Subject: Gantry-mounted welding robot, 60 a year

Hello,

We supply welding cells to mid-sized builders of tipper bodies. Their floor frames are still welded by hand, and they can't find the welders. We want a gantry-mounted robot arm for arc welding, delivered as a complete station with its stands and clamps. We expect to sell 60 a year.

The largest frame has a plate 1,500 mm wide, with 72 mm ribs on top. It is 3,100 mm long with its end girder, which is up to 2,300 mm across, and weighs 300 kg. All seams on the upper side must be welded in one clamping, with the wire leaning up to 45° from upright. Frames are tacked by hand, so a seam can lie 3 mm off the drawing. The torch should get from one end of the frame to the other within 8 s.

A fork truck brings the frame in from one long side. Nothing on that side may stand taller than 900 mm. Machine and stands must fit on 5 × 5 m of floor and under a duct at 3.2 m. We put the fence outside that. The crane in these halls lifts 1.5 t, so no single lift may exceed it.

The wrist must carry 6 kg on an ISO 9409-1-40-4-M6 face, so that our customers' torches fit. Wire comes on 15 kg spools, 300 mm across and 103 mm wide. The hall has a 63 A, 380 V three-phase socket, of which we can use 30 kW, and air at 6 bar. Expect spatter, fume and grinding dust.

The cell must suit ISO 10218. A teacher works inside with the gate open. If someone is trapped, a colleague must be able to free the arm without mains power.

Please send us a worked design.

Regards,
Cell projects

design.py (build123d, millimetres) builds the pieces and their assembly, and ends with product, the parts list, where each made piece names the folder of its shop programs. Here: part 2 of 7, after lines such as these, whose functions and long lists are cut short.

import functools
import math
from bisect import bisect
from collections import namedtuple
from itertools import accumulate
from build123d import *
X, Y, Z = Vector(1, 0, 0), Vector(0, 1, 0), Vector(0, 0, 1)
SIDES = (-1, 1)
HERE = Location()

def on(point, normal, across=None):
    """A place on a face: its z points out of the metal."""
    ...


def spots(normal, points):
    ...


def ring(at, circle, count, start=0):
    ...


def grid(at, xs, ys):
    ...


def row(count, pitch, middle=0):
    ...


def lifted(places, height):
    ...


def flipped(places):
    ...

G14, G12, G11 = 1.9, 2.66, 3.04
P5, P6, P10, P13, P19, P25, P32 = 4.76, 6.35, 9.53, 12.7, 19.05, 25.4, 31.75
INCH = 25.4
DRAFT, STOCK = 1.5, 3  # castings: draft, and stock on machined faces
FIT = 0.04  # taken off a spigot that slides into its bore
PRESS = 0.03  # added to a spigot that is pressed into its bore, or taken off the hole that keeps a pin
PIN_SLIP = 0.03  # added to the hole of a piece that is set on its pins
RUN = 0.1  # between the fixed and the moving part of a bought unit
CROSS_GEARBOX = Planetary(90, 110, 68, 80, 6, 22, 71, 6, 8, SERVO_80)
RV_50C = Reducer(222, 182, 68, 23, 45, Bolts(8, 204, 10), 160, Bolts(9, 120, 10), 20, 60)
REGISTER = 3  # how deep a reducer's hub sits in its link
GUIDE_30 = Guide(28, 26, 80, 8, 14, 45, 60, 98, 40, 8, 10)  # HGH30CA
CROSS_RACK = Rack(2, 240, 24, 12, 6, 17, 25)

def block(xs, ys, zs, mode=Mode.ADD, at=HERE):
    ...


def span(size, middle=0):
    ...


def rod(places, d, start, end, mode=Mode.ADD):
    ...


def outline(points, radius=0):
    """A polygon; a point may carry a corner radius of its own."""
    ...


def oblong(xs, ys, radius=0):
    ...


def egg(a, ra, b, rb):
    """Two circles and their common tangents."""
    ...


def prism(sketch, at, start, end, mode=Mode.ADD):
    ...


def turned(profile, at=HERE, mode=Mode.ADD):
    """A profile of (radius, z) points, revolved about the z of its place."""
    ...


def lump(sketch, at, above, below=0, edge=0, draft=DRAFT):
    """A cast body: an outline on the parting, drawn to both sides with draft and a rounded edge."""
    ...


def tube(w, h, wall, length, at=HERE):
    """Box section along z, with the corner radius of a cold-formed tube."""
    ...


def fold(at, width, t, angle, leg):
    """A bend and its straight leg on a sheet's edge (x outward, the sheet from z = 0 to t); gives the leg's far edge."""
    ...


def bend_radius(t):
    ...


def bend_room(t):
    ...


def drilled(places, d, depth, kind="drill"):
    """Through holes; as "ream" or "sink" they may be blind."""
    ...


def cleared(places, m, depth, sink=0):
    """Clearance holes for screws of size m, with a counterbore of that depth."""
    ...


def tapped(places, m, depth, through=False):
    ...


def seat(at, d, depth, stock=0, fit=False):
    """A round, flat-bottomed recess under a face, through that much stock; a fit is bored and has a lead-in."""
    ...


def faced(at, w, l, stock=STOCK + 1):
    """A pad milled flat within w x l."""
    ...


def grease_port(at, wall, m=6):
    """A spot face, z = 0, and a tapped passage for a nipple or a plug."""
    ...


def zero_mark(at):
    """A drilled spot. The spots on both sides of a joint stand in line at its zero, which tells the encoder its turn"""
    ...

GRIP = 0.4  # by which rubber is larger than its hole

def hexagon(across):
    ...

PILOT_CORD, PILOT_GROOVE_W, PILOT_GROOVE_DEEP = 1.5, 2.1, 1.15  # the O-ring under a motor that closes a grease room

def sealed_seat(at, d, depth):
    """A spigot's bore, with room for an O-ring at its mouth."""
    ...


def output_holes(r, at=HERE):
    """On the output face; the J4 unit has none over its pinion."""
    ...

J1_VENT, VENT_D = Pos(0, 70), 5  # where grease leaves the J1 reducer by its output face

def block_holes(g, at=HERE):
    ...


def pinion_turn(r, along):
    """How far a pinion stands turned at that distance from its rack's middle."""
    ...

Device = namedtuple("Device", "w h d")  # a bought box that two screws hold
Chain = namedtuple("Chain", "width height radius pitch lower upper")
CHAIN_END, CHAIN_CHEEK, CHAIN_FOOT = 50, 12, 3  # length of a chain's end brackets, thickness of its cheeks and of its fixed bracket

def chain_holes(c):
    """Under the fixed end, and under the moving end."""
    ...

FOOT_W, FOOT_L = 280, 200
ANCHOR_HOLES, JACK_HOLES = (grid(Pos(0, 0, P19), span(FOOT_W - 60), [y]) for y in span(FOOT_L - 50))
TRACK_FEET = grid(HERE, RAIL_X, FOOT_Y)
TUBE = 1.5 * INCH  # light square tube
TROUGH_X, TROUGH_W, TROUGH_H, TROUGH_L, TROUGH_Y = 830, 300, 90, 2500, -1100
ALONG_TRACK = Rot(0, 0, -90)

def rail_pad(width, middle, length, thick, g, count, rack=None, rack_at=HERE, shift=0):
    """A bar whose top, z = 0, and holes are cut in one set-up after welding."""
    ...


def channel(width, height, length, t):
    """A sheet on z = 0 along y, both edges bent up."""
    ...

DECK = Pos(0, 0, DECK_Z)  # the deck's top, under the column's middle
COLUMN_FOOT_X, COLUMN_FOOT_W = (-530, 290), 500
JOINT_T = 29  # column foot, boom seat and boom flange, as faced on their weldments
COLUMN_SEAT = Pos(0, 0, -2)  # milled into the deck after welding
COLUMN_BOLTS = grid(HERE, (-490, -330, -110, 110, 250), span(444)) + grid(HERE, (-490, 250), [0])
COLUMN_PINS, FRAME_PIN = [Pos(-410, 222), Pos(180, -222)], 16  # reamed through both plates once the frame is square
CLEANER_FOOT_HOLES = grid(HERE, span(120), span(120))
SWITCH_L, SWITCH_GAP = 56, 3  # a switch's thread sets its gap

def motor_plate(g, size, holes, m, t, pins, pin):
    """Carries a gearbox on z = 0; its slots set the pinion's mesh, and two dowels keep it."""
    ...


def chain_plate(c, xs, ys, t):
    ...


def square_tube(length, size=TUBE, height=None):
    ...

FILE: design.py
def make_cleaner_table():
    with BuildPart() as p:
        prism(oblong(span(160), span(160), 10), HERE, 0, P10)
        tapped(lifted(CLEANER_FOOT_HOLES, P10), 8, P10, through=True)
    return p.part


def make_torch_cleaner():
    """Reamer, wire cutter and spray head, with a tray for the wire ends."""
    with BuildPart() as p:
        prism(oblong(span(150), span(150), 8), HERE, 0, 8)
        block(span(90), span(90), (8, 385))
        block((-105, -45), span(70), (290, 340))  # nozzle vice
        rod(Pos(-78, 0), 40, 170, 290)  # air motor
        block((-170, -45), span(90), (10, 75))
        block((-166, -49), span(82), (14, 75), Mode.SUBTRACT)
        rod(Pos(-78, 0), 24, 305, 340, Mode.SUBTRACT)
        cleared(lifted(CLEANER_FOOT_HOLES, 8), 8, 8)
    return p.part


# ================================================================ column
COLUMN_W, COLUMN_TOP = 380, 2675
COLUMN = DECK * COLUMN_SEAT * Pos(0, 0, JOINT_T)  # on top of its foot plate
COLUMN_H = COLUMN_TOP - P13 - COLUMN.position.Z
COLUMN_IN = COLUMN_W - 2 * P13
BOOM_Z, BOOM_H, BOOM_W, BOOM_L = 2348, 376, 260, 1990
BOOM_UP = BOOM_Z - COLUMN.position.Z
FLANGE_Z = (-265, 305)  # about the boom's middle
FLANGE_BOLTS = grid(HERE, span(320), (-240, -100, 100, 255))
FLANGE_PINS = grid(HERE, span(320), [0])
PORT_Z, INLET_Z, PORT_D, DUCT_D = 660, 580, 110, 140  # cable ports low in the column, and the way into the boom
RIB_Y, RIB_H, RIB_TOP = span(300), 848, 90
DIAPHRAGM_Z = (RIB_H, BOOM_UP - BOOM_H / 2, BOOM_UP + BOOM_H / 2)


def make_column_foot():
    with BuildPart() as p:
        prism(oblong(COLUMN_FOOT_X, span(COLUMN_FOOT_W), 15), HERE, 0, JOINT_T)
        cleared(flipped(COLUMN_BOLTS), 20, JOINT_T)
        drilled(flipped(COLUMN_PINS), FRAME_PIN, JOINT_T, "ream")
        rod(HERE, DUCT_D, 0, JOINT_T, Mode.SUBTRACT)
    return p.part


def column_wall(width, holes):
    """Stands on y = 0, its outside on z = 0."""
    with BuildPart() as p:
        block(span(width), (0, COLUMN_H), (-P13, 0))
        for x, y, d in holes:
            rod(Pos(x, y), d, -P13, 0, Mode.SUBTRACT)
    return p.part


@functools.cache
def make_column_face():
    return column_wall(COLUMN_W, [(0, PORT_Z, PORT_D), (65, 1685, 14)])


def make_column_boom_wall():
    return column_wall(COLUMN_IN, [(0, BOOM_UP, DUCT_D)])


def make_column_cabinet_wall():
    return column_wall(COLUMN_IN, [(0, INLET_Z, DUCT_D)])


def diaphragm(w, h, t, hole):
    """Its clipped corners pass the seams."""
    a, b, c = w / 2, h / 2, 15
    with BuildPart() as p:
        prism(outline([(a, c - b), (a, b - c), (a - c, b), (c - a, b), (-a, b - c), (-a, c - b), (c - a, -b), (a - c, -b)]), HERE, *span(t))
        rod(HERE, hole, *span(t), Mode.SUBTRACT)
    return p.part


@functools.cache
def make_column_diaphragm():
    return diaphragm(COLUMN_IN, COLUMN_IN, P10, 220)


def make_column_cap():
    with BuildPart() as p:
        block(span(COLUMN_W), span(COLUMN_W), (0, P13))
        tapped(grid(Pos(-40, 0, P13), [0], span(300)), 16, P13, through=True)  # for lifting eyes, over the centre of gravity
    return p.part


def gusset(long, high, t, tip=12, top=12):
    with BuildPart() as p:
        prism(outline([(10, 0), (long, 0), (long, tip), (top, high), (0, high), (0, 10)]), HERE, *span(t))
    return p.part


@functools.cache
def make_column_rib():
    return gusset(-COLUMN_FOOT_X[0] - COLUMN_W / 2 - 10, RIB_H, P19, 40, RIB_TOP)


@functools.cache
def make_column_heel():
    return gusset(COLUMN_FOOT_X[1] - COLUMN_W / 2 - 10, 300, P19, 25, 25)


def boom_joint_plate():
    block(span(COLUMN_W), FLANGE_Z, (-JOINT_T, 0))
    rod(HERE, DUCT_D, -JOINT_T, 0, Mode.SUBTRACT)


def make_duct_liner():
    """Keeps the lines off the cut edges between column and boom"""
    with BuildPart() as p:
        turned([(DUCT_D / 2 - 5, -JOINT_T - P13 - 8, 2), ((DUCT_D + GRIP) / 2, -JOINT_T - P13 - 8), ((DUCT_D + GRIP) / 2, 0), (DUCT_D / 2 - 5, 0)])
    return p.part


def make_boom_seat():
    with BuildPart() as p:
        boom_joint_plate()
        tapped(FLANGE_BOLTS, 20, JOINT_T, through=True)
        drilled(FLANGE_PINS, FRAME_PIN, JOINT_T, "ream")
    return p.part


# ================================================================ boom
BOOM_JOINT = on((-COLUMN_W / 2 - JOINT_T, 0, BOOM_Z), -X, -Y)  # between the column's seat and the boom's flange
BOOM_ROOT = -COLUMN_W / 2 - 2 * JOINT_T
BOOM = on((0, -BOOM_W / 2, BOOM_Z), -Y)  # the front face: x along the boom, y up
BOOM_X = (BOOM_ROOT - BOOM_L, BOOM_ROOT)
BOOM_IN = (BOOM_W - 2 * P10, BOOM_H - 2 * P10)
BOOM_PORTS, BOOM_PORT_D = grid(HERE, (-1915, -938, -448), [-38]), 88
BOOM_DIAPHRAGM_X = row(3, 500, -1300)
CROSS_RAIL_L, CROSS_RAIL_X, CROSS_RAIL_SCREWS, CROSS_GAUGE, CROSS_PAD_T = 1680, -1398, 21, 316, 15
CROSS_RAILS = [Pos(CROSS_RAIL_X, y, CROSS_PAD_T) for y in span(CROSS_GAUGE)]
CROSS_RACK_ON_PAD = Pos(80, 58)
CAM_X, CAM_Y, CAM_L, CAM_W = (-1990, -868), 30, 305, 45
CAM_HOLES = grid(HERE, span(CAM_L - 40), [0])
DOG_L, DOG_W, DOG_OUT, DOG_UP, DOG_SINK = 80, 15, 95, 14, 4.5  # a dog stands near the outer end of each strip, on its upper edge
DOG_HOLES = grid(Pos(0, 0, P10), span(36), [0])
DOGS = [Pos(x + side * DOG_OUT, CAM_Y + DOG_UP, P10) for x, side in zip(CAM_X, SIDES)]
CROSS_BUFFER, CROSS_BUFFER_UP, CROSS_STUD = 66, 52, 30
BRACKET = Pos(-609, 0)
BRACKET_W, BRACKET_L = 150, 92
BRACKET_HOLES = grid(HERE, (-28, 12), span(115))
ROOT_BUFFER = BRACKET * on((BRACKET_L / 2 - P13, 0, CROSS_BUFFER_UP), -X)
TIP_BUFFER = on((BOOM_X[0] - P10, 0, CROSS_BUFFER_UP), X)  # its y points away from the boom
LUG_W, LUG_NOSE = 80, 36
TIP_LUG_HOLES = grid(Pos(0, -CROSS_BUFFER_UP), span(48), (-25, -90))
BOOM_END = on((BOOM_X[0], 0, BOOM_Z), -X)
CROSS_CHAIN = Chain(175, 60, 168, 62, 1165, 735)
TRAY_W, TRAY_H, TRAY_L = 195, 26, 1420
TRAY = Pos(-1460, -25, BOOM_Z + BOOM_H / 2)
CROSS_CHAIN_AT = Pos(-1930, TRAY.position.Y, TRAY.position.Z + G12)
RISER_X, RISER_W = (-730, -500), 156  # where the cables leave the boom for the chain


def make_boom_flange():
    with BuildPart() as p:
        boom_joint_plate()
        cleared(flipped(lifted(FLANGE_BOLTS, -JOINT_T)), 20, JOINT_T)
        drilled(flipped(lifted(FLANGE_PINS, -JOINT_T)), FRAME_PIN, JOINT_T, "ream")
    return p.part


def make_boom_front():
    with BuildPart() as p:
        block(BOOM_X, span(BOOM_H), (-P10, 0))
        rod(BOOM_PORTS, BOOM_PORT_D, -P10, 0, Mode.SUBTRACT)
        tapped([BRACKET * at for at in BRACKET_HOLES], 8, P10, through=True)
        tapped([Pos(x, CAM_Y) * at for x in CAM_X for at in CAM_HOLES], 6, P10, through=True)
    return p.part


def make_boom_back():
    with BuildPart() as p:
        block(BOOM_X, span(BOOM_H), (0, P10))
    return p.part


def make_boom_bottom():
    with BuildPart() as p:
        block(BOOM_X, span(BOOM_IN[0]), (0, P10))
    return p.part


def riser(out=0):
    return oblong((RISER_X[0] - out, RISER_X[1] + out), span(RISER_W + 2 * out, TRAY.position.Y), 15 + out)


def make_riser_edging():
    with BuildPart() as p:
        prism(riser(GRIP / 2), HERE, -P10 - 3, 0)
        prism(riser(6), HERE, 0, 4)
        prism(riser(-3), HERE, -P10 - 3, 4, Mode.SUBTRACT)
    return p.part


def make_boom_top():
    with BuildPart() as p:
        block(BOOM_X, span(BOOM_IN[0]), (-P10, 0))
        prism(riser(), HERE, -P10, 0, Mode.SUBTRACT)
        tapped([Pos(0, 0, -CROSS_CHAIN_AT.position.Z) * CROSS_CHAIN_AT * at for at in chain_holes(CROSS_CHAIN)[0]], 6, P10, through=True)
    return p.part


@functools.cache
def make_boom_diaphragm():
    return diaphragm(*BOOM_IN, P10, DUCT_D)


def make_boom_cap():
    with BuildPart() as p:
        block(span(BOOM_W), span(BOOM_H), (0, P10))
        tapped(flipped([BOOM_END.inverse() * BOOM * TIP_BUFFER * at for at in TIP_LUG_HOLES]), 8, P10, through=True)
    return p.part


@functools.cache
def make_boom_top_gusset():
    return gusset(230, 70, P13)


@functools.cache
def make_boom_knee():
    return gusset(520, 72, P13, 5)


def make_upper_pad():
    return rail_pad(1.5 * INCH, 0, CROSS_RAIL_L, CROSS_PAD_T, GUIDE_30, CROSS_RAIL_SCREWS)


def make_lower_pad():
    return rail_pad(3 * INCH, 20, CROSS_RAIL_L, CROSS_PAD_T, GUIDE_30, CROSS_RAIL_SCREWS, CROSS_RACK, CROSS_RACK_ON_PAD)


@functools.cache
def make_cam_strip():
    with BuildPart() as p:
        prism(oblong(span(CAM_L), span(CAM_W), 4), HERE, 0, P10)
        prism(egg((-105, 0), 5, (105, 0), 5), HERE, 0, P10, Mode.SUBTRACT)
        cleared(lifted(CAM_HOLES, P10), 6, P10)
        tapped([Pos(side * DOG_OUT, DOG_UP) * at for side in SIDES for at in DOG_HOLES], 4, P10, through=True)
    return p.part


@functools.cache
def make_cam_dog():
    a, b = DOG_L / 2, DOG_W / 2
    with BuildPart() as p:
        prism(outline([(-a, -b), (a, -b), (a, 2), (a - 15, b), (15 - a, b), (-a, 2)], 2), HERE, 0, P10)
        cleared(DOG_HOLES, 4, P10, DOG_SINK)
    return p.part


def make_buffer_foot():
    with BuildPart() as p:
        prism(oblong(span(BRACKET_L), span(BRACKET_W), 8), HERE, 0, P10)
        rod(BRACKET_HOLES, 10, 0, P10, Mode.SUBTRACT)
    return p.part


def buffer_lug(foot, nose, t):
    prism(outline([(-LUG_W / 2, foot), (LUG_W / 2, foot), (LUG_W / 2, nose, 25), (-LUG_W / 2, nose, 25)]), HERE, -t, 0)
    tapped([HERE], 10, t, through=True)


def make_buffer_lug():
    with BuildPart() as p:
        buffer_lug(CROSS_BUFFER_UP - P10, -LUG_NOSE, P13)
    return p.part


def make_tip_lug():
    with BuildPart() as p:
        buffer_lug(-CROSS_BUFFER_UP - 110, LUG_NOSE, P19)
        cleared(TIP_LUG_HOLES, 8, P19)
    return p.part


def make_chain_tray():
    with BuildPart() as p:
        channel(TRAY_W, TRAY_H, TRAY_L, G12)
        rod([(TRAY * ALONG_TRACK).inverse() * CROSS_CHAIN_AT * at for at in chain_holes(CROSS_CHAIN)[0]], 8, -G12, 0, Mode.SUBTRACT)
    return p.part


# ================================================================ slide
SLIDE_X, SLIDE_W, SLIDE_H, SLIDE_D, ARM_Z = -1290, 392, 428, 348, 2120
SKIM = 1  # the blocks' seats and the floor's underside are milled after welding
SLIDE_BACK = SKIM - BOOM_W / 2 - CROSS_PAD_T - GUIDE_30.top
SLIDE = Pos(SLIDE_X, SLIDE_BACK, ARM_Z)  # the lower rear edge's middle
SLIDE_FACE = on((0, -P19, BOOM_Z - ARM_Z), -Y)  # the back plate's front, level with the boom's middle
ARM_Y, BLOCK_SPAN = -175, 270
CROSS_BLOCKS = grid(SLIDE_FACE * Pos(0, 0, SKIM - P19 - GUIDE_30.top), span(BLOCK_SPAN), span(CROSS_GAUGE))
CROSS_PINION_Y = -CROSS_GAUGE / 2 + CROSS_RACK_ON_PAD.position.Y + CROSS_RACK.module * CROSS_RACK.pinion / 2
CROSS_DRIVE = SLIDE_FACE * Pos(0, CROSS_PINION_Y, P10) * Rot(0, 0, 90) * Rot(0, 180, 0)
CROSS_PINION_TURN = pinion_turn(CROSS_RACK, CROSS_RAIL_X + CROSS_RACK_ON_PAD.position.X - SLIDE_X)
CROSS_PLATE = (130, 160)
CROSS_PLATE_HOLES = grid(HERE, span(90), span(130))
CROSS_PLATE_PINS = grid(HERE, [0], span(136))
CROSS_RANGE = tuple(at.position.X - side * (1.1 * CROSS_BUFFER + SLIDE_W / 2) - SLIDE_X for at, side in zip((TIP_BUFFER, ROOT_BUFFER), SIDES))
OVERRUN = 25  # from a switch's dog to the buffer
CROSS_SWITCHES = [SLIDE_FACE * Pos(round(dog.position.X - side * (DOG_L / 2 - OVERRUN) - SLIDE_X - end), CAM_Y + DOG_UP) for dog, end, side in zip(DOGS, CROSS_RANGE, SIDES)]
DISTRIBUTOR, DISTRIBUTOR_AT = Device(30, 60, 20), SLIDE_FACE * Pos(-145, 20)  # shares the oil among the slide's blocks
OIL_PORTS = grid(SLIDE_FACE, [0], span(CROSS_GAUGE))
FOOT, FOOT_T, FOOT_SQUARE = 340, 20, 280  # the arm's foot
BASE_ON_SLIDE = Pos(0, ARM_Y, SKIM) * Rot(0, 180, 0)
FOOT_PINS, FOOT_PIN = [Pos(155, 95), Pos(-155, -95)], 12  # a round and a diamond pin
CHEEK_H = SLIDE_H - P25 - P10
COVER_HOLES = [(-SLIDE_D + 45, P25 + CHEEK_H / 2 + z) for z in row(3, 150)]
MAST_W, MAST_D = 6 * INCH, 3 * INCH
MAST_Y = -60
ROOF_PORT, CHEEK_PORT, SLIDE_PORT_D = Pos(118, -165, SLIDE_H), on((0, -95, 95), X), (120, 90)
CROSS_CHAIN_HEAD = Pos(CROSS_CHAIN_AT.position.X + CROSS_CHAIN.upper - CHAIN_END / 2 - SLIDE_X, TRAY.position.Y - SLIDE_BACK, CROSS_CHAIN_AT.position.Z + 2 * CROSS_CHAIN.radius - CROSS_CHAIN.height - ARM_Z)
MAST_H = CROSS_CHAIN_HEAD.position.Z - P6 - SLIDE_H


def make_slide_back():
    with BuildPart() as p:
        block(span(SLIDE_W), (-P19, 0), (P25, SLIDE_H - P10))
        rod(CROSS_DRIVE, 100, P10, P10 + P19, Mode.SUBTRACT)
        cleared(lifted([at for b in CROSS_BLOCKS for at in block_holes(GUIDE_30, b)], P19 - SKIM), GUIDE_30.bolt, P19)
        for at in flipped(lifted(CROSS_BLOCKS, GUIDE_30.top)):
            faced(at, 92, 82, SKIM)
        rod(OIL_PORTS, 20, -P19, 0, Mode.SUBTRACT)
        tapped(device_holes(DISTRIBUTOR, DISTRIBUTOR_AT), 4, 8)
        tapped(flipped(lifted([CROSS_DRIVE * at for at in CROSS_PLATE_HOLES], P10)), 8, P19, through=True)
        drilled(flipped(lifted([CROSS_DRIVE * at for at in CROSS_PLATE_PINS], P10)), 8, P19, "ream")
        tapped(CROSS_SWITCHES, 18, P19, through=True)
    return p.part


def make_slide_floor():
    with BuildPart() as p:
        block(span(SLIDE_W), (-SLIDE_D + 4, 0), (SKIM, P25))
        tapped(grid(BASE_ON_SLIDE, span(FOOT_SQUARE), span(FOOT_SQUARE)), 16, P25 - SKIM, through=True)
        drilled([BASE_ON_SLIDE * at for at in FOOT_PINS], FOOT_PIN - PRESS, P25 - SKIM, "ream")
    return p.part


@functools.cache
def make_slide_cheek():
    """Both cheeks have a cable port."""
    with BuildPart() as p:
        block(span(P13), (-SLIDE_D + 4, -P19), (P25, P25 + CHEEK_H))
        rod(CHEEK_PORT, SLIDE_PORT_D[1], *span(P13), Mode.SUBTRACT)
        tapped(spots(X, [(P13 / 2, y, z) for y, z in COVER_HOLES]), 5, P13, through=True)
    return p.part


def make_slide_roof():
    with BuildPart() as p:
        block(span(SLIDE_W), (-SLIDE_D + 4, 0), (SLIDE_H - P10, SLIDE_H))
        rod(ROOF_PORT, SLIDE_PORT_D[0], -P10, 0, Mode.SUBTRACT)
    return p.part


def make_slide_cover():
    with BuildPart() as p:
        wide, high = SLIDE_W + 2 * G14, SLIDE_H - 3  # it ends clear of the arm's foot
        at = on((0, -SLIDE_D - G14, SLIDE_H - high / 2), Y) * Rot(0, 0, 90)
        block(span(wide - 2 * bend_room(G14)), (-SLIDE_D - G14, -SLIDE_D), (SLIDE_H - high, SLIDE_H))
        for turn in (-90, 90):
            fold(at * Rot(0, 0, turn) * Pos(wide / 2 - bend_room(G14), 0), high, G14, 90, 70)
        rod(spots(X, [(0, y, z) for y, z in COVER_HOLES]), 6.6, *span(wide), Mode.SUBTRACT)
    return p.part


def make_cross_motor_plate():
    return motor_plate(CROSS_GEARBOX, CROSS_PLATE, CROSS_PLATE_HOLES, 8, P10, CROSS_PLATE_PINS, 8)


def make_chain_mast():
    return square_tube(MAST_H, MAST_W, MAST_D)


def make_cross_chain_plate():
    reach = CROSS_CHAIN_HEAD.position.Y - MAST_Y
    return chain_plate(CROSS_CHAIN, (-CROSS_CHAIN.width / 2, reach + MAST_D / 2 + 6), (-CROSS_CHAIN_HEAD.position.X - MAST_W / 2 - 6, 30), P6)


@functools.cache
def make_limit_switch():
    """M18 inductive switch; z = 0 is the plate's front."""
    with BuildPart() as p:
        rod(HERE, 18, -SWITCH_L, 8)
        prism(hexagon(24), HERE, 0, 4)
    return p.part


# ================================================================ cabinet
CAB_W, CAB_D, CAB_H, DOOR_T, STRIP_W = 600, 450, 788, 22, 92
CAB = Pos(250, -250, 1272)  # the lower front left corner
CAB_IN = (P5, CAB_H - G14)
PERCH_Z, PERCH_Y = 905, span(300, -20)  # the cabinet's two brackets on the column
PERCH_X = (COLUMN_W / 2, CAB.position.X + CAB_W)
LEG_X = span(CAB_W - TUBE - 10, CAB.position.X + CAB_W / 2)
LEG_H = CAB.position.Z - P10 - PERCH_Z - TUBE
LEG_PLATE = (80, 380)
CAB_HOLES = grid(Pos(CAB_W / 2, sum(PERCH_Y) / 2 - CAB.position.Y), span(CAB_W - TUBE - 10), span(200))
PLUGS = grid(on((CAB_W / 2, 0, 0), -Z), row(7, 72), (-70, -170)) + spots(-Z, [(444, 260, 0), (372, 260, 0)])  # the last two are for the gate and the brake release
GLANDS, MOTOR_PLUGS = ([PLUGS[k] for k in places] for places in ((0, 13), (3, 5, 6, 7)))
SIGNAL_PLUGS = [at for at in PLUGS if at not in GLANDS + MOTOR_PLUGS]
PLUG_L, BASE_PLUG_L, PLUG_NECK = 70, 45, 9
ISOLATOR, STOP_BUTTON, START_BUTTON = spots(-Y, [(STRIP_W / 2, 0, z) for z in (677, 598, 513)])
LAMPS = spots(-Y, [(x, 0, z) for x in span(34, STRIP_W / 2) for z in row(3, 36, 383)])
HANDLE = on((132, 0, 330), -Y)
HINGE_OUT, HINGE_L, DOOR_OPEN = 7, 70, 120
HINGES = [Pos(CAB_W + HINGE_OUT, DOOR_T, z) for z in span(560, CAB_H / 2)]
CAM_Z, SPINDLE_D, SPINDLE_SQUARE = -DOOR_T - G14 - RUN, 14, 8  # the lock's cam turns behind the door stop
ISOLATOR_DEEP = 57
FAN, FAN_SIZE, FAN_T = on((CAB_W - G14, 170, 150), -X), 120, 38
FAN_HOLES = grid(HERE, span(105), span(105))
FILTER, FILTER_SIZE, FILTER_T = on((CAB_W - G14, CAB_D / 2, 660), -X), (230, 125), 18  # behind the upper vents
FILTER_HOLES = grid(HERE, span(FILTER_SIZE[0] - 16), span(FILTER_SIZE[1] - 16))
DOORWAY = on(((STRIP_W + CAB_W) / 2 - G14, DOOR_T + G14, sum(CAB_IN) / 2), -Y)  # four angles frame it; their edges press into the door's gasket
DOORWAY_W, DOORWAY_H, JAMB_W, LIP_H = CAB_W - STRIP_W, CAB_IN[1] - CAB_IN[0], 22, 20
GASKET_W, GASKET_T, GASKET_SQUEEZE = 10, 4, 1.2
RIM = (DOORWAY_W - 2 * JAMB_W + G14, DOORWAY_H - 2 * LIP_H + G14)  # the middle of those edges
RIM_LEG = DOOR_T - GASKET_T + GASKET_SQUEEZE - bend_room(G14)
DOOR_W, DOOR_H = CAB_W - STRIP_W - 4, CAB_IN[1] - CAB_IN[0] - 6
DOOR_AT = on((CAB_W - DOOR_W / 2, 0, sum(CAB_IN) / 2), Y)
RATING_PLATE = on((207, 0, 422), -Y)
EARTH_STUDS = [Pos(300, 300, P5), on((110, 420, 0), -Z)]
DOOR_STUD, COLUMN_STUD, STUD_L = on((540, G14, 110), Y), on((COLUMN_W / 2, 165, 1170), X), 16
PENDANT = on((480, 0, 560), -Y) * Rot(0, 0, 14)
HOOK_W, HOOK_H, HOOK_OUT, PENDANT_Z = 90, 44, 44, (20, 66)
HOOK_HOLES = grid(PENDANT, span(60), [10])
PANEL_W, PANEL_H = 460, 720
PANEL = on((345, CAB_D - G14 - P13 - P5, CAB_H / 2), -Y)
PANEL_HOLES = grid(HERE, span(PANEL_W - 30), span(PANEL_H - 40))
BIG_DRIVE, SMALL_DRIVE, CONTROLLER, SUPPLY, CONTACTOR, SAFETY_RELAY = Device(90, 170, 190), Device(55, 150, 160), Device(130, 170, 110), Device(60, 125, 115), Device(55, 85, 95), Device(45, 100, 115)
BIG_DRIVES, CONTROLLER_AT = grid(HERE, row(3, 100, -75), [232]), Pos(155, 232)
SMALL_DRIVES, SUPPLY_AT = grid(HERE, row(5, 70, -50), [35]), Pos(180, 35)
CONTACTORS, SAFETY_RELAYS = grid(HERE, row(2, 65, -155), [-135]), grid(HERE, row(2, 52, -36), [-135])  # the stop relay and the guard relay
BREAKER, BREAKERS = Device(54, 85, 70), grid(HERE, row(3, 60, -125), [-268])  # for the welder, the drives and the 24 V supply
EARTH_BAR, EARTH_BAR_AT = Device(130, 20, 20), Pos(90, -268)
BRAKE_BOARD, BOARD_T, STANDOFF = (170, 100), 1.6, 8
BRAKE_BOARD_AT = Pos(110, -125)
BRAKE_BOARD_HOLES = grid(HERE, span(BRAKE_BOARD[0] - 10), span(BRAKE_BOARD[1] - 10))
GANTRY_BATTERY_AT = Pos(110, -208)
RELEASE_STATION, RELEASE_STATION_SIZE = on((220, CAB_D, 330), Y, -X), (110, 240, 60)  # on the back, in sight of the arm and clear of its fall
RELEASE_HOLES = grid(HERE, span(80), span(210))
RELEASE_BATTERY, RELEASE_BATTERY_SIZE = on((400, CAB_D, 330), Y, -X), (180, 240, 110)  # feeds the station without mains
RELEASE_BATTERY_HOLES = grid(HERE, span(150), span(210))


@functools.cache
def make_perch_beam():
    return square_tube(PERCH_X[1] - PERCH_X[0])


@functools.cache
def make_perch_leg():
    return square_tube(LEG_H)


@functools.cache
def make_perch_plate():
    with BuildPart() as p:
        prism(oblong(span(TUBE + 10), span(LEG_PLATE[1]), 5), HERE, -P10, 0)
        tapped(grid(HERE, [0], span(200)), 8, P10, through=True)
    return p.part


def cabinet_plan():
    return oblong((0, CAB_W), (0, CAB_D), bend_room(G14))


def make_cabinet_floor():
    with BuildPart() as p:
        prism(cabinet_plan(), HERE, 0, P5)
        rod(CAB_HOLES, 10, 0, P5, Mode.SUBTRACT)
        tapped(SIGNAL_PLUGS, 25, P5, through=True)
        tapped(GLANDS + MOTOR_PLUGS, 32, P5, through=True)
    return p.part


def make_cabinet_roof():
    with BuildPart() as p:
        prism(cabinet_plan(), HERE, CAB_IN[1], CAB_H)
    return p.part


VENTS = [(y, z) for y in span(110, CAB_D / 2) for z in row(7, 14, FILTER.position.Z)] + [(FAN.position.Y, z) for z in row(7, 14, FAN.position.Z)]  # in the right side


def make_cabinet_shell():
    room, high = bend_room(G14), CAB_IN[1] - CAB_IN[0]
    back = on((CAB_W / 2, CAB_D, sum(CAB_IN) / 2), -Y)
    with BuildPart() as p:
        block(span(CAB_W - 2 * room), span(high), (0, G14), at=back)
        fold(back * Pos(CAB_W / 2 - room, 0), high, G14, 90, CAB_D - DOOR_T - room)
        left = fold(back * Rot(0, 0, 180) * Pos(CAB_W / 2 - room, 0), high, G14, 90, CAB_D - DOOR_T - 2 * room)
        fold(left, high, G14, 90, 10)
        for y, z in VENTS:
            prism(egg((-40, 0), 4, (40, 0), 4), on((CAB_W, y, z), X), -G14, 0, Mode.SUBTRACT)
        rod([FAN * at for at in FAN_HOLES] + [FILTER * at for at in FILTER_HOLES] + [RELEASE_STATION * at for at in RELEASE_HOLES] + [RELEASE_BATTERY * at for at in RELEASE_BATTERY_HOLES], 5, -G14, 0, Mode.SUBTRACT)
    return p.part


def make_button_strip():
    with BuildPart() as p:
        room, at = bend_room(G14), on((STRIP_W / 2, 0, sum(CAB_IN) / 2), Y)
        block(span(STRIP_W - 2 * room), span(CAB_IN[1] - CAB_IN[0]), (0, G14), at=at)
        for turn in (0, 180):
            fold(at * Rot(0, 0, turn) * Pos(STRIP_W / 2 - room, 0), CAB_IN[1] - CAB_IN[0], G14, 90, DOOR_T - room)
        rod([ISOLATOR, STOP_BUTTON, START_BUTTON, *LAMPS], 22.5, -G14, 0, Mode.SUBTRACT)  # IEC 60947-5-1
    return p.part


def make_cabinet_door():
    w, h, room, at = DOOR_W, DOOR_H, bend_room(G14), DOOR_AT
    with BuildPart() as p:
        block(span(w - 2 * room), span(h - 2 * room), (0, G14), at=at)
        for turn, out, wide in ((0, w, h), (180, w, h), (90, h, w), (270, h, w)):
            fold(at * Rot(0, 0, turn) * Pos(out / 2 - room, 0), wide - 2 * room - 6, G14, 90, DOOR_T - room - (0 if turn == 180 else 1))
        rod(HANDLE, 22.5, -G14, 0, Mode.SUBTRACT)
        cleared(HOOK_HOLES, 4, G14)
    return p.part


@functools.cache
def make_door_stop():
    bend = JAMB_W - DOORWAY_W / 2 - bend_room(G14)
    with BuildPart() as p:
        block((-DOORWAY_W / 2, bend), span(DOORWAY_H), (0, G14))
        fold(Pos(bend, 0), RIM[1] + G14, G14, 90, RIM_LEG)
    return p.part


@functools.cache
def make_door_lip():
    bend = LIP_H - DOORWAY_H / 2 - bend_room(G14)
    with BuildPart() as p:
        block(span(RIM[0] - G14 + 2 * bend_room(G14)), (-DOORWAY_H / 2, bend), (0, G14))
        fold(Pos(0, bend) * Rot(0, 0, 90), RIM[0] - G14, G14, 90, RIM_LEG)
    return p.part


def make_door_gasket():
    """A bead of foam on the door's inner face."""
    with BuildPart() as p:
        for out, mode in ((GASKET_W, Mode.ADD), (-GASKET_W, Mode.SUBTRACT)):
            prism(oblong(span(RIM[0] + out), span(RIM[1] + out), 7 + out / 2), HERE, DOOR_T - GASKET_T, DOOR_T, mode)
    return p.part


def make_rating_plate():
    with BuildPart() as p:
        prism(oblong(span(78), span(50), 3), HERE, 0, 0.8)
    return p.part


@functools.cache
def make_hinge_leaf():
    """The shell's half of a weld-on hinge, with the pin and the lugs that end the swing."""
    with BuildPart() as p:
        block((-HINGE_OUT, -4), (1, 25), span(HINGE_L))
        rod(HERE, 12, *span(HINGE_L))
        block((-4, 0), (-14, -3), span(HINGE_L), at=Rot(0, 0, DOOR_OPEN))
        rod(HERE, 12 + RUN, *span(HINGE_L / 3 + RUN), Mode.SUBTRACT)
        block((0, 20), span(40), span(HINGE_L / 3 + RUN), Mode.SUBTRACT)
        rod(HERE, 6, *span(HINGE_L))
    return p.part


@functools.cache
def make_door_leaf():
    with BuildPart() as p:
        block((-HINGE_OUT, -4), (-17, -1), span(HINGE_L))
        rod(HERE, 12 + RUN, *span(HINGE_L), Mode.SUBTRACT)
        block((-HINGE_OUT, -4), (-10, -1), span(HINGE_L / 3))
        rod(HERE, 12, *span(HINGE_L / 3))
        rod(HERE, 6 + RUN, *span(HINGE_L), Mode.SUBTRACT)
    return p.part


NECK_DEEP = 18


def panel_device(front):
    """A 22 mm panel device: its front, on a threaded neck."""
    rod(HERE, 22, -NECK_DEEP, 0)
    turned([(0, 0), *front, (0, front[-1][1])])


def make_stop_button():
    with BuildPart() as p:
        panel_device([(14, 0), (14, 10), (9, 10), (9, 18), (20, 18), (20, 30, 8)])
    return p.part


@functools.cache
def make_push_button():
    with BuildPart() as p:
        panel_device([(14.5, 0), (14.5, 9), (11, 9), (11, 13, 2)])
    return p.part


def make_isolator():
    with BuildPart() as p:
        panel_device([(22, 0), (22, 16, 3)])
        prism(oblong(span(62), span(64), 5), HERE, 0, 8)
        prism(oblong(span(12), span(50), 4), HERE, 16, 32)
    return p.part


def make_isolator_body():
    with BuildPart() as p:
        block(span(54), span(70), (-ISOLATOR_DEEP, -G14))
        rod(HERE, 22, -NECK_DEEP - 2, 0, Mode.SUBTRACT)
    return p.part


def make_door_handle():
    with BuildPart() as p:
        panel_device([(13, 0), (13, 6)])
        prism(oblong(span(30), (-95, 75), 8), HERE, 0, 8)
        rod(HERE, SPINDLE_D + RUN, -NECK_DEEP, 8, Mode.SUBTRACT)
        prism(outline([(-2, -2), (12, -2), (12, 12), (-2, 12)]), HERE, 2 - RUN, 6 + RUN, Mode.SUBTRACT)  # a quarter turn for the lever's tab
    return p.part


def make_door_lever():
    with BuildPart() as p:
        prism(oblong(span(18), (-88, 45), 6), HERE, 8 + RUN, 20)
        rod(HERE, SPINDLE_D, CAM_Z, 10)
        block((0, 11), span(4), (2, 6))
        block(span(SPINDLE_SQUARE), span(SPINDLE_SQUARE), (CAM_Z - 2.8, CAM_Z))
        tapped([on((0, 0, CAM_Z - 2.8), -Z)], 6, 10)
    return p.part


def make_door_cam():
    with BuildPart() as p:
        prism(oblong((-29, 10), span(20), 5), HERE, CAM_Z - 3, CAM_Z)
        for side in SIDES:
            prism(outline([(3 * side, CAM_Z), (10 * side, CAM_Z), (10 * side, CAM_Z - 2)]), on((0, 0, 0), X), -29, -12, Mode.SUBTRACT)  # ramps draw the door on to its gasket
        block(span(SPINDLE_SQUARE + FIT), span(SPINDLE_SQUARE + FIT), (CAM_Z - 3, CAM_Z), Mode.SUBTRACT)
    return p.part


def make_fan():
    with BuildPart() as p:
        prism(oblong(span(FAN_SIZE), span(FAN_SIZE), 6), HERE, 0, FAN_T)
        rod(HERE, FAN_SIZE - 6, 0, FAN_T, Mode.SUBTRACT)
        rod(HERE, 48, 4, FAN_T)
        for y in row(11, 10):
            block(span(FAN_SIZE - 2), span(2, y), (FAN_T - 2, FAN_T))  # finger guard
        tapped(flipped(FAN_HOLES), 4, 10)
    return p.part


def make_exhaust_filter():
    """A frame with its mat behind a grille."""
    w, h = FILTER_SIZE
    with BuildPart() as p:
        prism(oblong(span(w), span(h), 6), HERE, 0, FILTER_T)
        block(span(w - 30), span(h - 30), (0, 3), Mode.SUBTRACT)
        for y in row(7, 14):
            block(span(w - 30), span(10, y), (FILTER_T - 3, FILTER_T), Mode.SUBTRACT)
        tapped(flipped(FILTER_HOLES), 4, 10)
    return p.part


@functools.cache
def make_earth_stud():
    """An M6 weld stud with its ring lug and lock nut."""
    with BuildPart() as p:
        rod(HERE, 6, 0, STUD_L)
        rod(HERE, 13, 0, 4)
        prism(hexagon(10), HERE, 4, 10)
    return p.part


@functools.cache
def make_gland():
    """EN 62444, M32, with its strain relief."""
    with BuildPart() as p:
        turned([(0, -PLUG_NECK), (16, -PLUG_NECK), (16, 0), (18, 0), (18, 16), (20, 16), (20, 34), (15, 40), (14, PLUG_L), (0, PLUG_L)])
        prism(hexagon(36), HERE, 0, 6)
    return p.part


@functools.cache
def make_panel_nut():
    with BuildPart() as p:
        prism(hexagon(27), Rot(0, 0, 30), -6, 0)
        rod(HERE, 22, -6, 0, Mode.SUBTRACT)
    return p.part

@functools.cache
def make_plug(m, length):
    """A round keyed connector, mated: M25 for signals, M32 for motors."""
    r = m / 2
    with BuildPart() as p:
        turned([(0, -PLUG_NECK), (r, -PLUG_NECK), (r, 0), (r + 2.5, 0), (r + 2.5, 10), (r + 6.5, 10), (r + 6.5, 26), (r + 3.5, 28), (r + 3.5, length - 12), (r - 0.5, length), (0, length)])
        prism(hexagon(m + 7), HERE, 0, 6)
    return p.part


def make_pendant_hook():
    with BuildPart() as p:
        block(span(HOOK_W), span(HOOK_H), (0, G12))
        end = fold(Pos(0, -HOOK_H / 2) * Rot(0, 0, -90), HOOK_W, G12, 90, HOOK_OUT)
        fold(end, HOOK_W, G12, 90, 10)
        rod(grid(HERE, span(60), [10]), 4.5, 0, G12, Mode.SUBTRACT)
    return p.part


def make_pendant():
    """The teach pendant hangs by the pocket in its back."""
    face = outline([(-92, 0, 20), (-95, -170, 25), (-68, -200, 25), (-66, -325, 20), (66, -325, 20), (68, -200, 25), (95, -170, 25), (92, 0, 20)])
    (back, front), ledge, lip = PENDANT_Z, -HOOK_H / 2 - bend_radius(G12), bend_room(G12) + HOOK_OUT
    with BuildPart() as p:
        prism(face, Pos(0, 15), back, front)
        fillet(p.edges().group_by(Axis.Z)[-1], 8)
        block(span(HOOK_W + 2), (ledge - 22, ledge), (back, lip + 9), Mode.SUBTRACT)
        block(span(HOOK_W + 2), (ledge, ledge + 15), (lip, lip + 9), Mode.SUBTRACT)
        block(span(60), (-190, -150), (0, back))  # hand grip
        block((30, 42), (-188, -152), (4, back))  # enabling switch
        block(span(150), (-150, -45), (front - 2, front), Mode.SUBTRACT)  # screen
        with Locations(*grid(Pos(0, -232, front), row(5, 22), row(6, 22))):
            Box(16, 15, 3)  # keys
        rod(Pos(58, -12), 30, front, front + 18)  # stop button
        rod(grid(HERE, (-50, -10), [-12]), 20, front, front + 7)
    return p.part


def make_mains_plug():
    """IEC 60309, 63 A, five poles."""
    with BuildPart() as p:
        turned([(0, 0), (14, 0), (20, 40), (42, 70), (42, 165), (MAINS_PLUG_D / 2, 165), (MAINS_PLUG_D / 2, 190), (35, 190), (35, 255), (0, 255)])
    return p.part


MAINS_PLUG_D = 110
MAINS_PLUG = on((TROUGH_X + 50, 1000, MAINS_PLUG_D / 2), Y)


GATE_STATION, GATE_STATION_SIZE = Pos(TROUGH_X + 10, 1470), (80, 230, 60)  # both go on the outside of the cell's fence
MODE_SWITCH, CYCLE_START, GATE_RESET, GATE_STOP = grid(Pos(0, 0, GATE_STATION_SIZE[2]), [0], row(4, 52))
GATE_SWITCH, GATE_SWITCH_SIZE = Pos(TROUGH_X - 150, 1420), (25, 90, 26)


def make_gate_station():
    w, l, h = GATE_STATION_SIZE
    with BuildPart() as p:
        prism(oblong(span(w), span(l), 6), HERE, 0, h)
        turned([(0, 0), (14, 0), (14, 10), (9, 10), (9, 18), (20, 18), (20, 30, 8), (0, 30)], GATE_STOP)
        rod(GATE_RESET, 29, 0, 12)
        rod([MODE_SWITCH, CYCLE_START], 22, -NECK_DEEP - 2, 0, Mode.SUBTRACT)
    return p.part


def make_mode_switch():
    """With its key, which comes out in both positions."""
    with BuildPart() as p:
        panel_device([(14.5, 0), (14.5, 9), (10, 9), (10, 20, 1)])
        prism(oblong(span(22), (19, 42), 5), on((0, 0, 0), -Y), *span(2.5))
    return p.part


def make_release_station():
    """A button for each brake, and one at the top that the other hand must hold."""
    w, l, h = RELEASE_STATION_SIZE
    with BuildPart() as p:
        prism(oblong(span(w), span(l), 6), HERE, 0, h)
        rod(grid(HERE, span(46), row(4, 42, -24)) + [Pos(0, 88)], 29, h, h + 12)
        tapped(flipped(RELEASE_HOLES), 4, 10)
    return p.part


def make_release_battery():
    w, l, h = RELEASE_BATTERY_SIZE
    with BuildPart() as p:
        prism(oblong(span(w), span(l), 6), HERE, 0, h)
        tapped(flipped(RELEASE_BATTERY_HOLES), 4, 10)
    return p.part


def make_gate_switch():
    w, l, h = GATE_SWITCH_SIZE
    with BuildPart() as p:
        prism(oblong(span(w), span(l), 3), HERE, 0, h)
        cleared(grid(Pos(0, 0, h), [0], span(78)), 4, h)
    return p.part


@functools.cache
def make_hose_coupling():
    """ISO 7289 for the gas, ISO 6150 for the air."""
    with BuildPart() as p:
        turned([(0, 0), (7, 0), (7, 18), (COUPLING_D / 2, 20), (COUPLING_D / 2, 45), (6, 46), (6, 66), (0, 66)])
    return p.part


COUPLING_D = 22
GAS_COUPLING, AIR_COUPLING = (on((TROUGH_X - x, 1000, COUPLING_D / 2), Y) for x in (40, 80))


@functools.cache
def make_panel_rail():
    with BuildPart() as p:
        block(span(PANEL_W), span(INCH), (-P13, 0))
        tapped(grid(HERE, span(PANEL_W - 30), [0]), 6, P13, through=True)
    return p.part


def device_holes(d, at=HERE):
    return grid(at, [0], span(d.h + 16))


DEVICES = [(BIG_DRIVE, BIG_DRIVES), (SMALL_DRIVE, SMALL_DRIVES), (CONTROLLER, [CONTROLLER_AT]), (SUPPLY, [SUPPLY_AT]), (CONTACTOR, CONTACTORS), (SAFETY_RELAY, SAFETY_RELAYS),
           (BREAKER, BREAKERS), (EARTH_BAR, [EARTH_BAR_AT])]
DEVICE_HOLES = [hole for d, places in DEVICES for at in places for hole in device_holes(d, at)]


def make_mounting_panel():
    with BuildPart() as p:
        prism(oblong(span(PANEL_W), span(PANEL_H), 5), HERE, -P5, 0)
        rod(PANEL_HOLES, 7, -P5, 0, Mode.SUBTRACT)
        tapped(DEVICE_HOLES, 4, P5, through=True)
        tapped([BRAKE_BOARD_AT * at for at in BRAKE_BOARD_HOLES] + [GANTRY_BATTERY_AT * at for at in BATTERY_BOARD_HOLES], 3, P5, through=True)
    return p.part


@functools.cache
def make_device(d):
    with BuildPart() as p:
        block(span(d.w), span(d.h + 30), (0, 2))
        block(span(d.w), span(d.h), (2, d.d))
        with Locations(*grid(Pos(0, 0, d.d), [0], row(3, d.h / 3.5))):
            Box(d.w / 2, d.h / 5, 12)  # terminals
        cleared(lifted(device_holes(d), 2), 4, 2)
    return p.part


@functools.cache
def make_standoff():
    with BuildPart() as p:
        prism(hexagon(5.5), HERE, 0, STANDOFF)
        rod(HERE, 3, -5, 0)
        rod(HERE, 3, 2, STANDOFF, Mode.SUBTRACT)
    return p.part


def bare_board(size, holes):
    with BuildPart() as p:
        prism(oblong(span(size[0]), span(size[1]), 2), HERE, 0, BOARD_T)
        rod(holes, 3.2, 0, BOARD_T, Mode.SUBTRACT)
    return p.part


def make_brake_board():
    return bare_board(BRAKE_BOARD, BRAKE_BOARD_HOLES)


# ================================================================ the work and its stands
WORK_X, WORK_Y, WORK_Z = (-2900, -1400), (-2250, 330), 470  # 150 in from the bed's end, where the arm reaches the far corner
WORK_MID = (sum(WORK_X) / 2, sum(WORK_Y) / 2)
HAT_W, HAT_H = 195, 72
HAT_Z = WORK_Z + G11
CROSS_HAT_Y = (-1605, -990, -375)
SHORT_HAT_Y = (-1912.5, -1297.5, -682.5, -67.5)
HAT_STEP = CROSS_HAT_Y[1] - CROSS_HAT_Y[0]
POST, POST_WALL = 12 * INCH, 0.25 * INCH
POST_X, POST_Y = span(1760, WORK_MID[0]), (-1470, 170)
POST_H = WORK_Z - P13
GIRDER = 6 * INCH
END_W, END_H, END_X = 20 * INCH, 4 * INCH, (-3070, -800)
CLAMPS = [Pos(x, y, WORK_Z) * Rot(0, 0, turn) for x, turn in zip(POST_X, (180, 0)) for y in POST_Y]
CLAMP_HOLES = grid(HERE, (-20, 70), span(150))
CLAMP_PIVOT, CLAMP_HUB, CLAMP_ARM_W = on((-20, 0, 100), Y), 25, 70
POSTS = grid(Pos(0, 0, POST_H / 2), POST_X, POST_Y)
STAND_PLATES = [Pos(x - side * (POST + FOOT_L) / 2, y) * Rot(0, 0, 90 * side) for x, side in zip(POST_X, SIDES) for y in POST_Y]  # under the girders
JACKS = [foot * at for foot in TRACK_FEET + STAND_PLATES for at in JACK_HOLES]
VALVE, VALVE_AT = Device(40, 90, 40), on((-POST / 2, 0, 40), -X, -Y)  # works the four clamps
CLAMP_COUPLING = on((POST_X[0] - 250, POST_Y[0] - 350, COUPLING_D / 2), -Y)
RETURN_CLAMP = on((POST_X[1], 450, HAT_Z + HAT_H - END_H), -Z)  # under the end girder


def make_work():
    """The customer's floor frame, tacked together: a plate, channel ribs and an end girder."""
    wide, long = WORK_X[1] - WORK_X[0], WORK_Y[1] - WORK_Y[0]
    ribs = [(Pos(x, WORK_MID[1]), long, HAT_H) for x in span(wide - HAT_W, WORK_MID[0])]
    ribs += [(Pos(WORK_MID[0], y) * Rot(0, 0, 90), wide - 2 * HAT_W, HAT_H - 6) for y in CROSS_HAT_Y]
    ribs += [(Pos(WORK_MID[0], y), HAT_STEP - HAT_W, HAT_H - 12) for y in SHORT_HAT_Y]
    with BuildPart() as p:
        block(WORK_X, WORK_Y, (WORK_Z, HAT_Z))
        for at, length, high in ribs:
            for inset, mode in ((0, Mode.ADD), (G11, Mode.SUBTRACT)):
                half, top, r = HAT_W / 2 - inset, HAT_Z + high - inset, bend_room(G11) - inset
                prism(outline([(-half, HAT_Z), (half, HAT_Z), (half, top, r), (-half, top, r)]), at * on((0, 0, 0), -Y), *span(length), mode)
        tube(END_W, END_H, POST_WALL, END_X[1] - END_X[0], on((sum(END_X) / 2, WORK_Y[1] + END_W / 2, HAT_Z + HAT_H - END_H / 2), X))
    return p.part


@functools.cache
def make_stand_post():
    with BuildPart() as p:
        tube(POST, POST, POST_WALL, POST_H)
        tapped(device_holes(VALVE, VALVE_AT), 4, POST_WALL, through=True)
    return p.part


def make_return_clamp():
    with BuildPart() as p:
        turned([(0, 0), (42, 0), (42, 26, 4), (12, 30), (12, 50), (0, 50)])
    return p.part


@functools.cache
def make_stand_cap():
    with BuildPart() as p:
        prism(oblong(span(POST), span(POST), 2 * POST_WALL), HERE, -P13, 0)
        tapped(CLAMP_HOLES, 10, P13, through=True)
    return p.part


@functools.cache
def make_stand_girder():
    with BuildPart() as p:
        tube(GIRDER, GIRDER, POST_WALL, POST_X[1] - POST_X[0] - POST)
    return p.part


@functools.cache
def make_clamp_body():
    with BuildPart() as p:
        prism(outline([(-50, 0), (100, 0), (100, 140, 45), (-50, 140, 8)]), on((0, 0, 0), -Y), -55, 55)
        block((-40, 90), span(180), (0, 12))
        block((-50, CLAMP_PIVOT.position.X + CLAMP_HUB), span(CLAMP_ARM_W + 2 * RUN), (40, 140), Mode.SUBTRACT)
        rod(CLAMP_PIVOT, 20, -55, 55)
        for side in SIDES:
            rod(spots(Y * side, [(x, side * 55, z) for x, z in ((20, 45), (20, 115), (75, 45))]), 13, 0, 3)  # screws of the body's halves
        cleared(lifted(CLAMP_HOLES, 12), 10, 12)
    return p.part


@functools.cache
def make_clamp_arm():
    """Shut, its pad on the work's rib."""
    top, (x, _, z) = G11 + HAT_H, CLAMP_PIVOT.position
    with BuildPart() as p:
        prism(outline([(x, z - CLAMP_HUB + 1), (x, z + CLAMP_HUB), (-215, z + CLAMP_HUB, 15), (-215, top), (-170, top), (-170, 92, 8), (-100, 92, 20), (-55, z - CLAMP_HUB + 1)]), on((0, 0, 0), -Y), *span(CLAMP_ARM_W))
        rod(CLAMP_PIVOT, 2 * CLAMP_HUB - 2, *span(CLAMP_ARM_W))
        rod(CLAMP_PIVOT, 20 + RUN, *span(CLAMP_ARM_W), Mode.SUBTRACT)
        rod(Pos(-192, 0), 20, z + CLAMP_HUB, z + CLAMP_HUB + 20)
    return p.part


# The links are drawn upright, as they are built: z up from the foot, x forward, the upper arm on the -y side.
SHOULDER_OUT, SHOULDER_UP, UPPER_L, ELBOW_UP, FORE_L, WRIST_L = 150, 505, 600, 145, 650, 110
J1, J2, J3, J4, J5, J6 = -55, -9, 25, 8, -108, -10
BASE = SLIDE * BASE_ON_SLIDE
TURRET = BASE * Rot(0, 0, J1)
UPPER = TURRET * Pos(SHOULDER_OUT, 0, SHOULDER_UP) * Rot(0, J2, 0)
ELBOW = UPPER * Pos(0, 0, UPPER_L) * Rot(0, J3, 0)
FORE = ELBOW * Pos(FORE_L, 0, ELBOW_UP) * Rot(J4, 0, 0)
WRIST = FORE * Rot(0, J5, 0)
TOOL = WRIST * on((WRIST_L, 0, 0), X) * Rot(0, 0, J6)
SIDEWAYS = on((0, 0, 0), -Y)  # the parting of the links that are drawn along y: its x is x, its y is z

# ================================================================ base
DRUM_D, DRUM_H, DECK_T, WALL = 294, 195, 24, 10
BOX_X, BOX_W, BOX_H, NECK_W = (-262, -188), 200, 133, 170
HARNESS_D = 48
MOTOR_CABLE, SENSOR_CABLE = 9, 6  # torsion-rated robot cable
HARNESS = [(at, MOTOR_CABLE) for at in ring(HERE, 24, 6, -30)] + [(HERE, SENSOR_CABLE)]  # the cables of J1 to J6 round that of the torch's sensors
HARNESS_CLAMP, CLAMP_D = on((-152, 0, BOX_H / 2), X), 60  # in the wall between the connector box and the drum
LOOP_R, LOOP_X, LOOP_Z = 45, 65, 73  # the harness's free loop in the drum: with it, J1 twists 0.7 m of cable
GUARD_COLLAR, J1_TUBE_D, J1_TUBE_BORE, J1_TUBE_TOP = (70, 10), 45, 40, 316  # a tube that stands still keeps them off the centre gear
STOP_R, STOP_PIN, STOP_PIN_L = 125, 20, 80  # a pin in a boss of the base meets a lug in the turret's skirt
STOP_SLEEVE, STOP_LUG_W = (25, 19), 16  # the sleeve cushions a blow; pin, boss and lug bear the 55 kN of a run-in at full speed
J1_STOP = 180 - math.degrees(math.asin((STOP_SLEEVE[0] + STOP_LUG_W) / 2 / STOP_R))
BASE_STOP, BASE_STOP_DEEP = Pos(-STOP_R, 0, DRUM_H), 60
J1_OUTLET = on((0, DRUM_D / 2 - 4, DRUM_H - DECK_T / 2), Y)  # as the arm hangs, grease rises from the turret's nipple through the reducer to here
J1_MARKS = Rot(0, 0, 135)
J1_UNIT = Pos(0, 0, DRUM_H - REGISTER)
VENT_RING, VENT_RING_SEAT = 6, 9.5  # an O-ring where the outlet leaves the reducer
FOOT_HOLES = grid(Pos(0, 0, FOOT_T), span(FOOT_SQUARE), span(FOOT_SQUARE))
PLUG_FACE = on((BOX_X[0], 0, BOX_H / 2), -X, -Y)
PLUG_FACE_HOLES = grid(PLUG_FACE, span(176), span(100))
PLUG_WINDOW = (150, 100)
BASE_PLUGS = grid(PLUG_FACE * Pos(0, 0, P5), row(3, 54), [26])  # for the torch's sensors, for J1 and J2, and for J3 to J6
BASE_STUD = PLUG_FACE * Pos(0, -25, P5)  # earths the arm
BATTERY_BOARD = (110, 40)
CELL_X, CELL_PEG, CELL_PINS = -19, (23.24, -6), 52  # the AA holder
BACKUP_PLUG_X = 40
BATTERY_BOARD_AT = PLUG_FACE * Pos(0, -22) * Rot(0, 180, 0)
BATTERY_BOARD_HOLES = grid(HERE, span(BATTERY_BOARD[0] - 10), span(BATTERY_BOARD[1] - 10))


@functools.cache
def base_outside():
    floor, r = Pos(0, 0, -STOCK), DRUM_D / 2
    with BuildPart() as p:
        add(lump(oblong(span(FOOT), span(FOOT), 25), floor, FOOT_T + STOCK + 2, edge=3))
        turned([(0, 0), (r + 14, 0), (r + 14, FOOT_T + 2), (r + 1, FOOT_T + 2, 10), (r - 3, DRUM_H + STOCK, 6), (0, DRUM_H + STOCK)])
        add(lump(oblong((BOX_X[1] - 20, -100), span(NECK_W), 10), floor, BOX_H - 5, edge=8))
        add(lump(oblong((BOX_X[0] - STOCK - 1.5, BOX_X[1]), span(BOX_W + 4), 8), floor, BOX_H + STOCK, edge=5, draft=1))
    return p.part


@functools.cache
def base_room():
    r, under = DRUM_D / 2 - WALL, DRUM_H - DECK_T
    with BuildPart() as p:
        prism(oblong(span(PLUG_WINDOW[0]), span(PLUG_WINDOW[1]), 14), PLUG_FACE, BOX_X[0] + 90, 10)
        rod(HERE, DRUM_D, 0, BOX_H, Mode.SUBTRACT)
        rod(HARNESS_CLAMP, CLAMP_D + 20, 0, 30, Mode.SUBTRACT)  # the clamp's boss
        turned([(0, -STOCK), (r + 1, -STOCK), (r - 3, under, 15), (CLAMP_D / 2, under), (CLAMP_D / 2 - 1, DRUM_H + STOCK), (0, DRUM_H + STOCK)])
        rod(HARNESS_CLAMP, CLAMP_D, -1, 30)
        add(lump(egg((0, 0), 20, (-15, 0), 26), BASE_STOP, 0, BASE_STOP_DEEP + 12, 6), mode=Mode.SUBTRACT)  # the stop pin's boss
    return p.part


def make_base():
    with BuildPart() as p:
        add(base_outside())
        add(base_room(), mode=Mode.SUBTRACT)
        faced(on(((BOX_X[0] + FOOT / 2) / 2, 0, 0), -Z), FOOT / 2 - BOX_X[0] + 30, FOOT + 20)
        under = lifted(output_holes(RV_50C, J1_UNIT), DECK_T - REGISTER)
        drilled(under, 22, 2, "sink")
        faced(Pos(0, 0, DRUM_H), DRUM_D + 10, DRUM_D + 10)
        seat(Pos(0, 0, DRUM_H), RV_50C.hub, REGISTER, fit=True)
        sealed_seat(J1_UNIT, *GUARD_COLLAR)
        cleared(flipped(output_holes(RV_50C, J1_UNIT)), 10, DECK_T - REGISTER)
        drilled([BASE_STOP], STOP_PIN - PRESS, BASE_STOP_DEEP, "ream")
        drilled([J1_UNIT * J1_VENT], VENT_D, DECK_T / 2 - REGISTER)
        drilled([J1_UNIT * J1_VENT], VENT_RING_SEAT, PILOT_GROOVE_DEEP, "sink")
        grease_port(J1_OUTLET, J1_OUTLET.position.Y - J1_VENT.position.Y + VENT_D / 2, 8)
        drilled(flipped(FOOT_PINS), FOOT_PIN + PIN_SLIP, FOOT_T + 3, "ream")
        drilled(lifted(FOOT_HOLES, 2), 28, 2, "sink")
        cleared(flipped(lifted(FOOT_HOLES, -FOOT_T)), 16, FOOT_T)
        faced(PLUG_FACE, BOX_W + 30, BOX_H + 30, STOCK + 4)
        tapped(PLUG_FACE_HOLES, 5, 10)
        zero_mark(J1_MARKS * on((DRUM_D / 2 - 3, 0, DRUM_H - 9), X))
    return p.part


def mouthed(bore, start, end, mouth=26):
    """A long bore, made from both ends: its mouth is a millimetre wider."""
    return [(bore / 2 + 0.5, start), (bore / 2 + 0.5, start + mouth), (bore / 2, start + mouth + 1), (bore / 2, end)]


J1_TUBE_Z = DRUM_H - REGISTER - GUARD_COLLAR[1]
J1_TUBE_OUT = [((GUARD_COLLAR[0] + PRESS) / 2, J1_TUBE_Z), ((GUARD_COLLAR[0] + PRESS) / 2, DRUM_H - REGISTER - 0.3), (J1_TUBE_D / 2, DRUM_H - REGISTER - 0.3), (J1_TUBE_D / 2, J1_TUBE_TOP)]
J1_TUBE_IN = mouthed(J1_TUBE_BORE, J1_TUBE_Z, J1_TUBE_TOP)


def make_j1_cable_tube():
    """The inner wall of the J1 grease room: the seal in the turret runs on it."""
    with BuildPart() as p:
        lathed(J1_TUBE_OUT, J1_TUBE_IN)
    return p.part
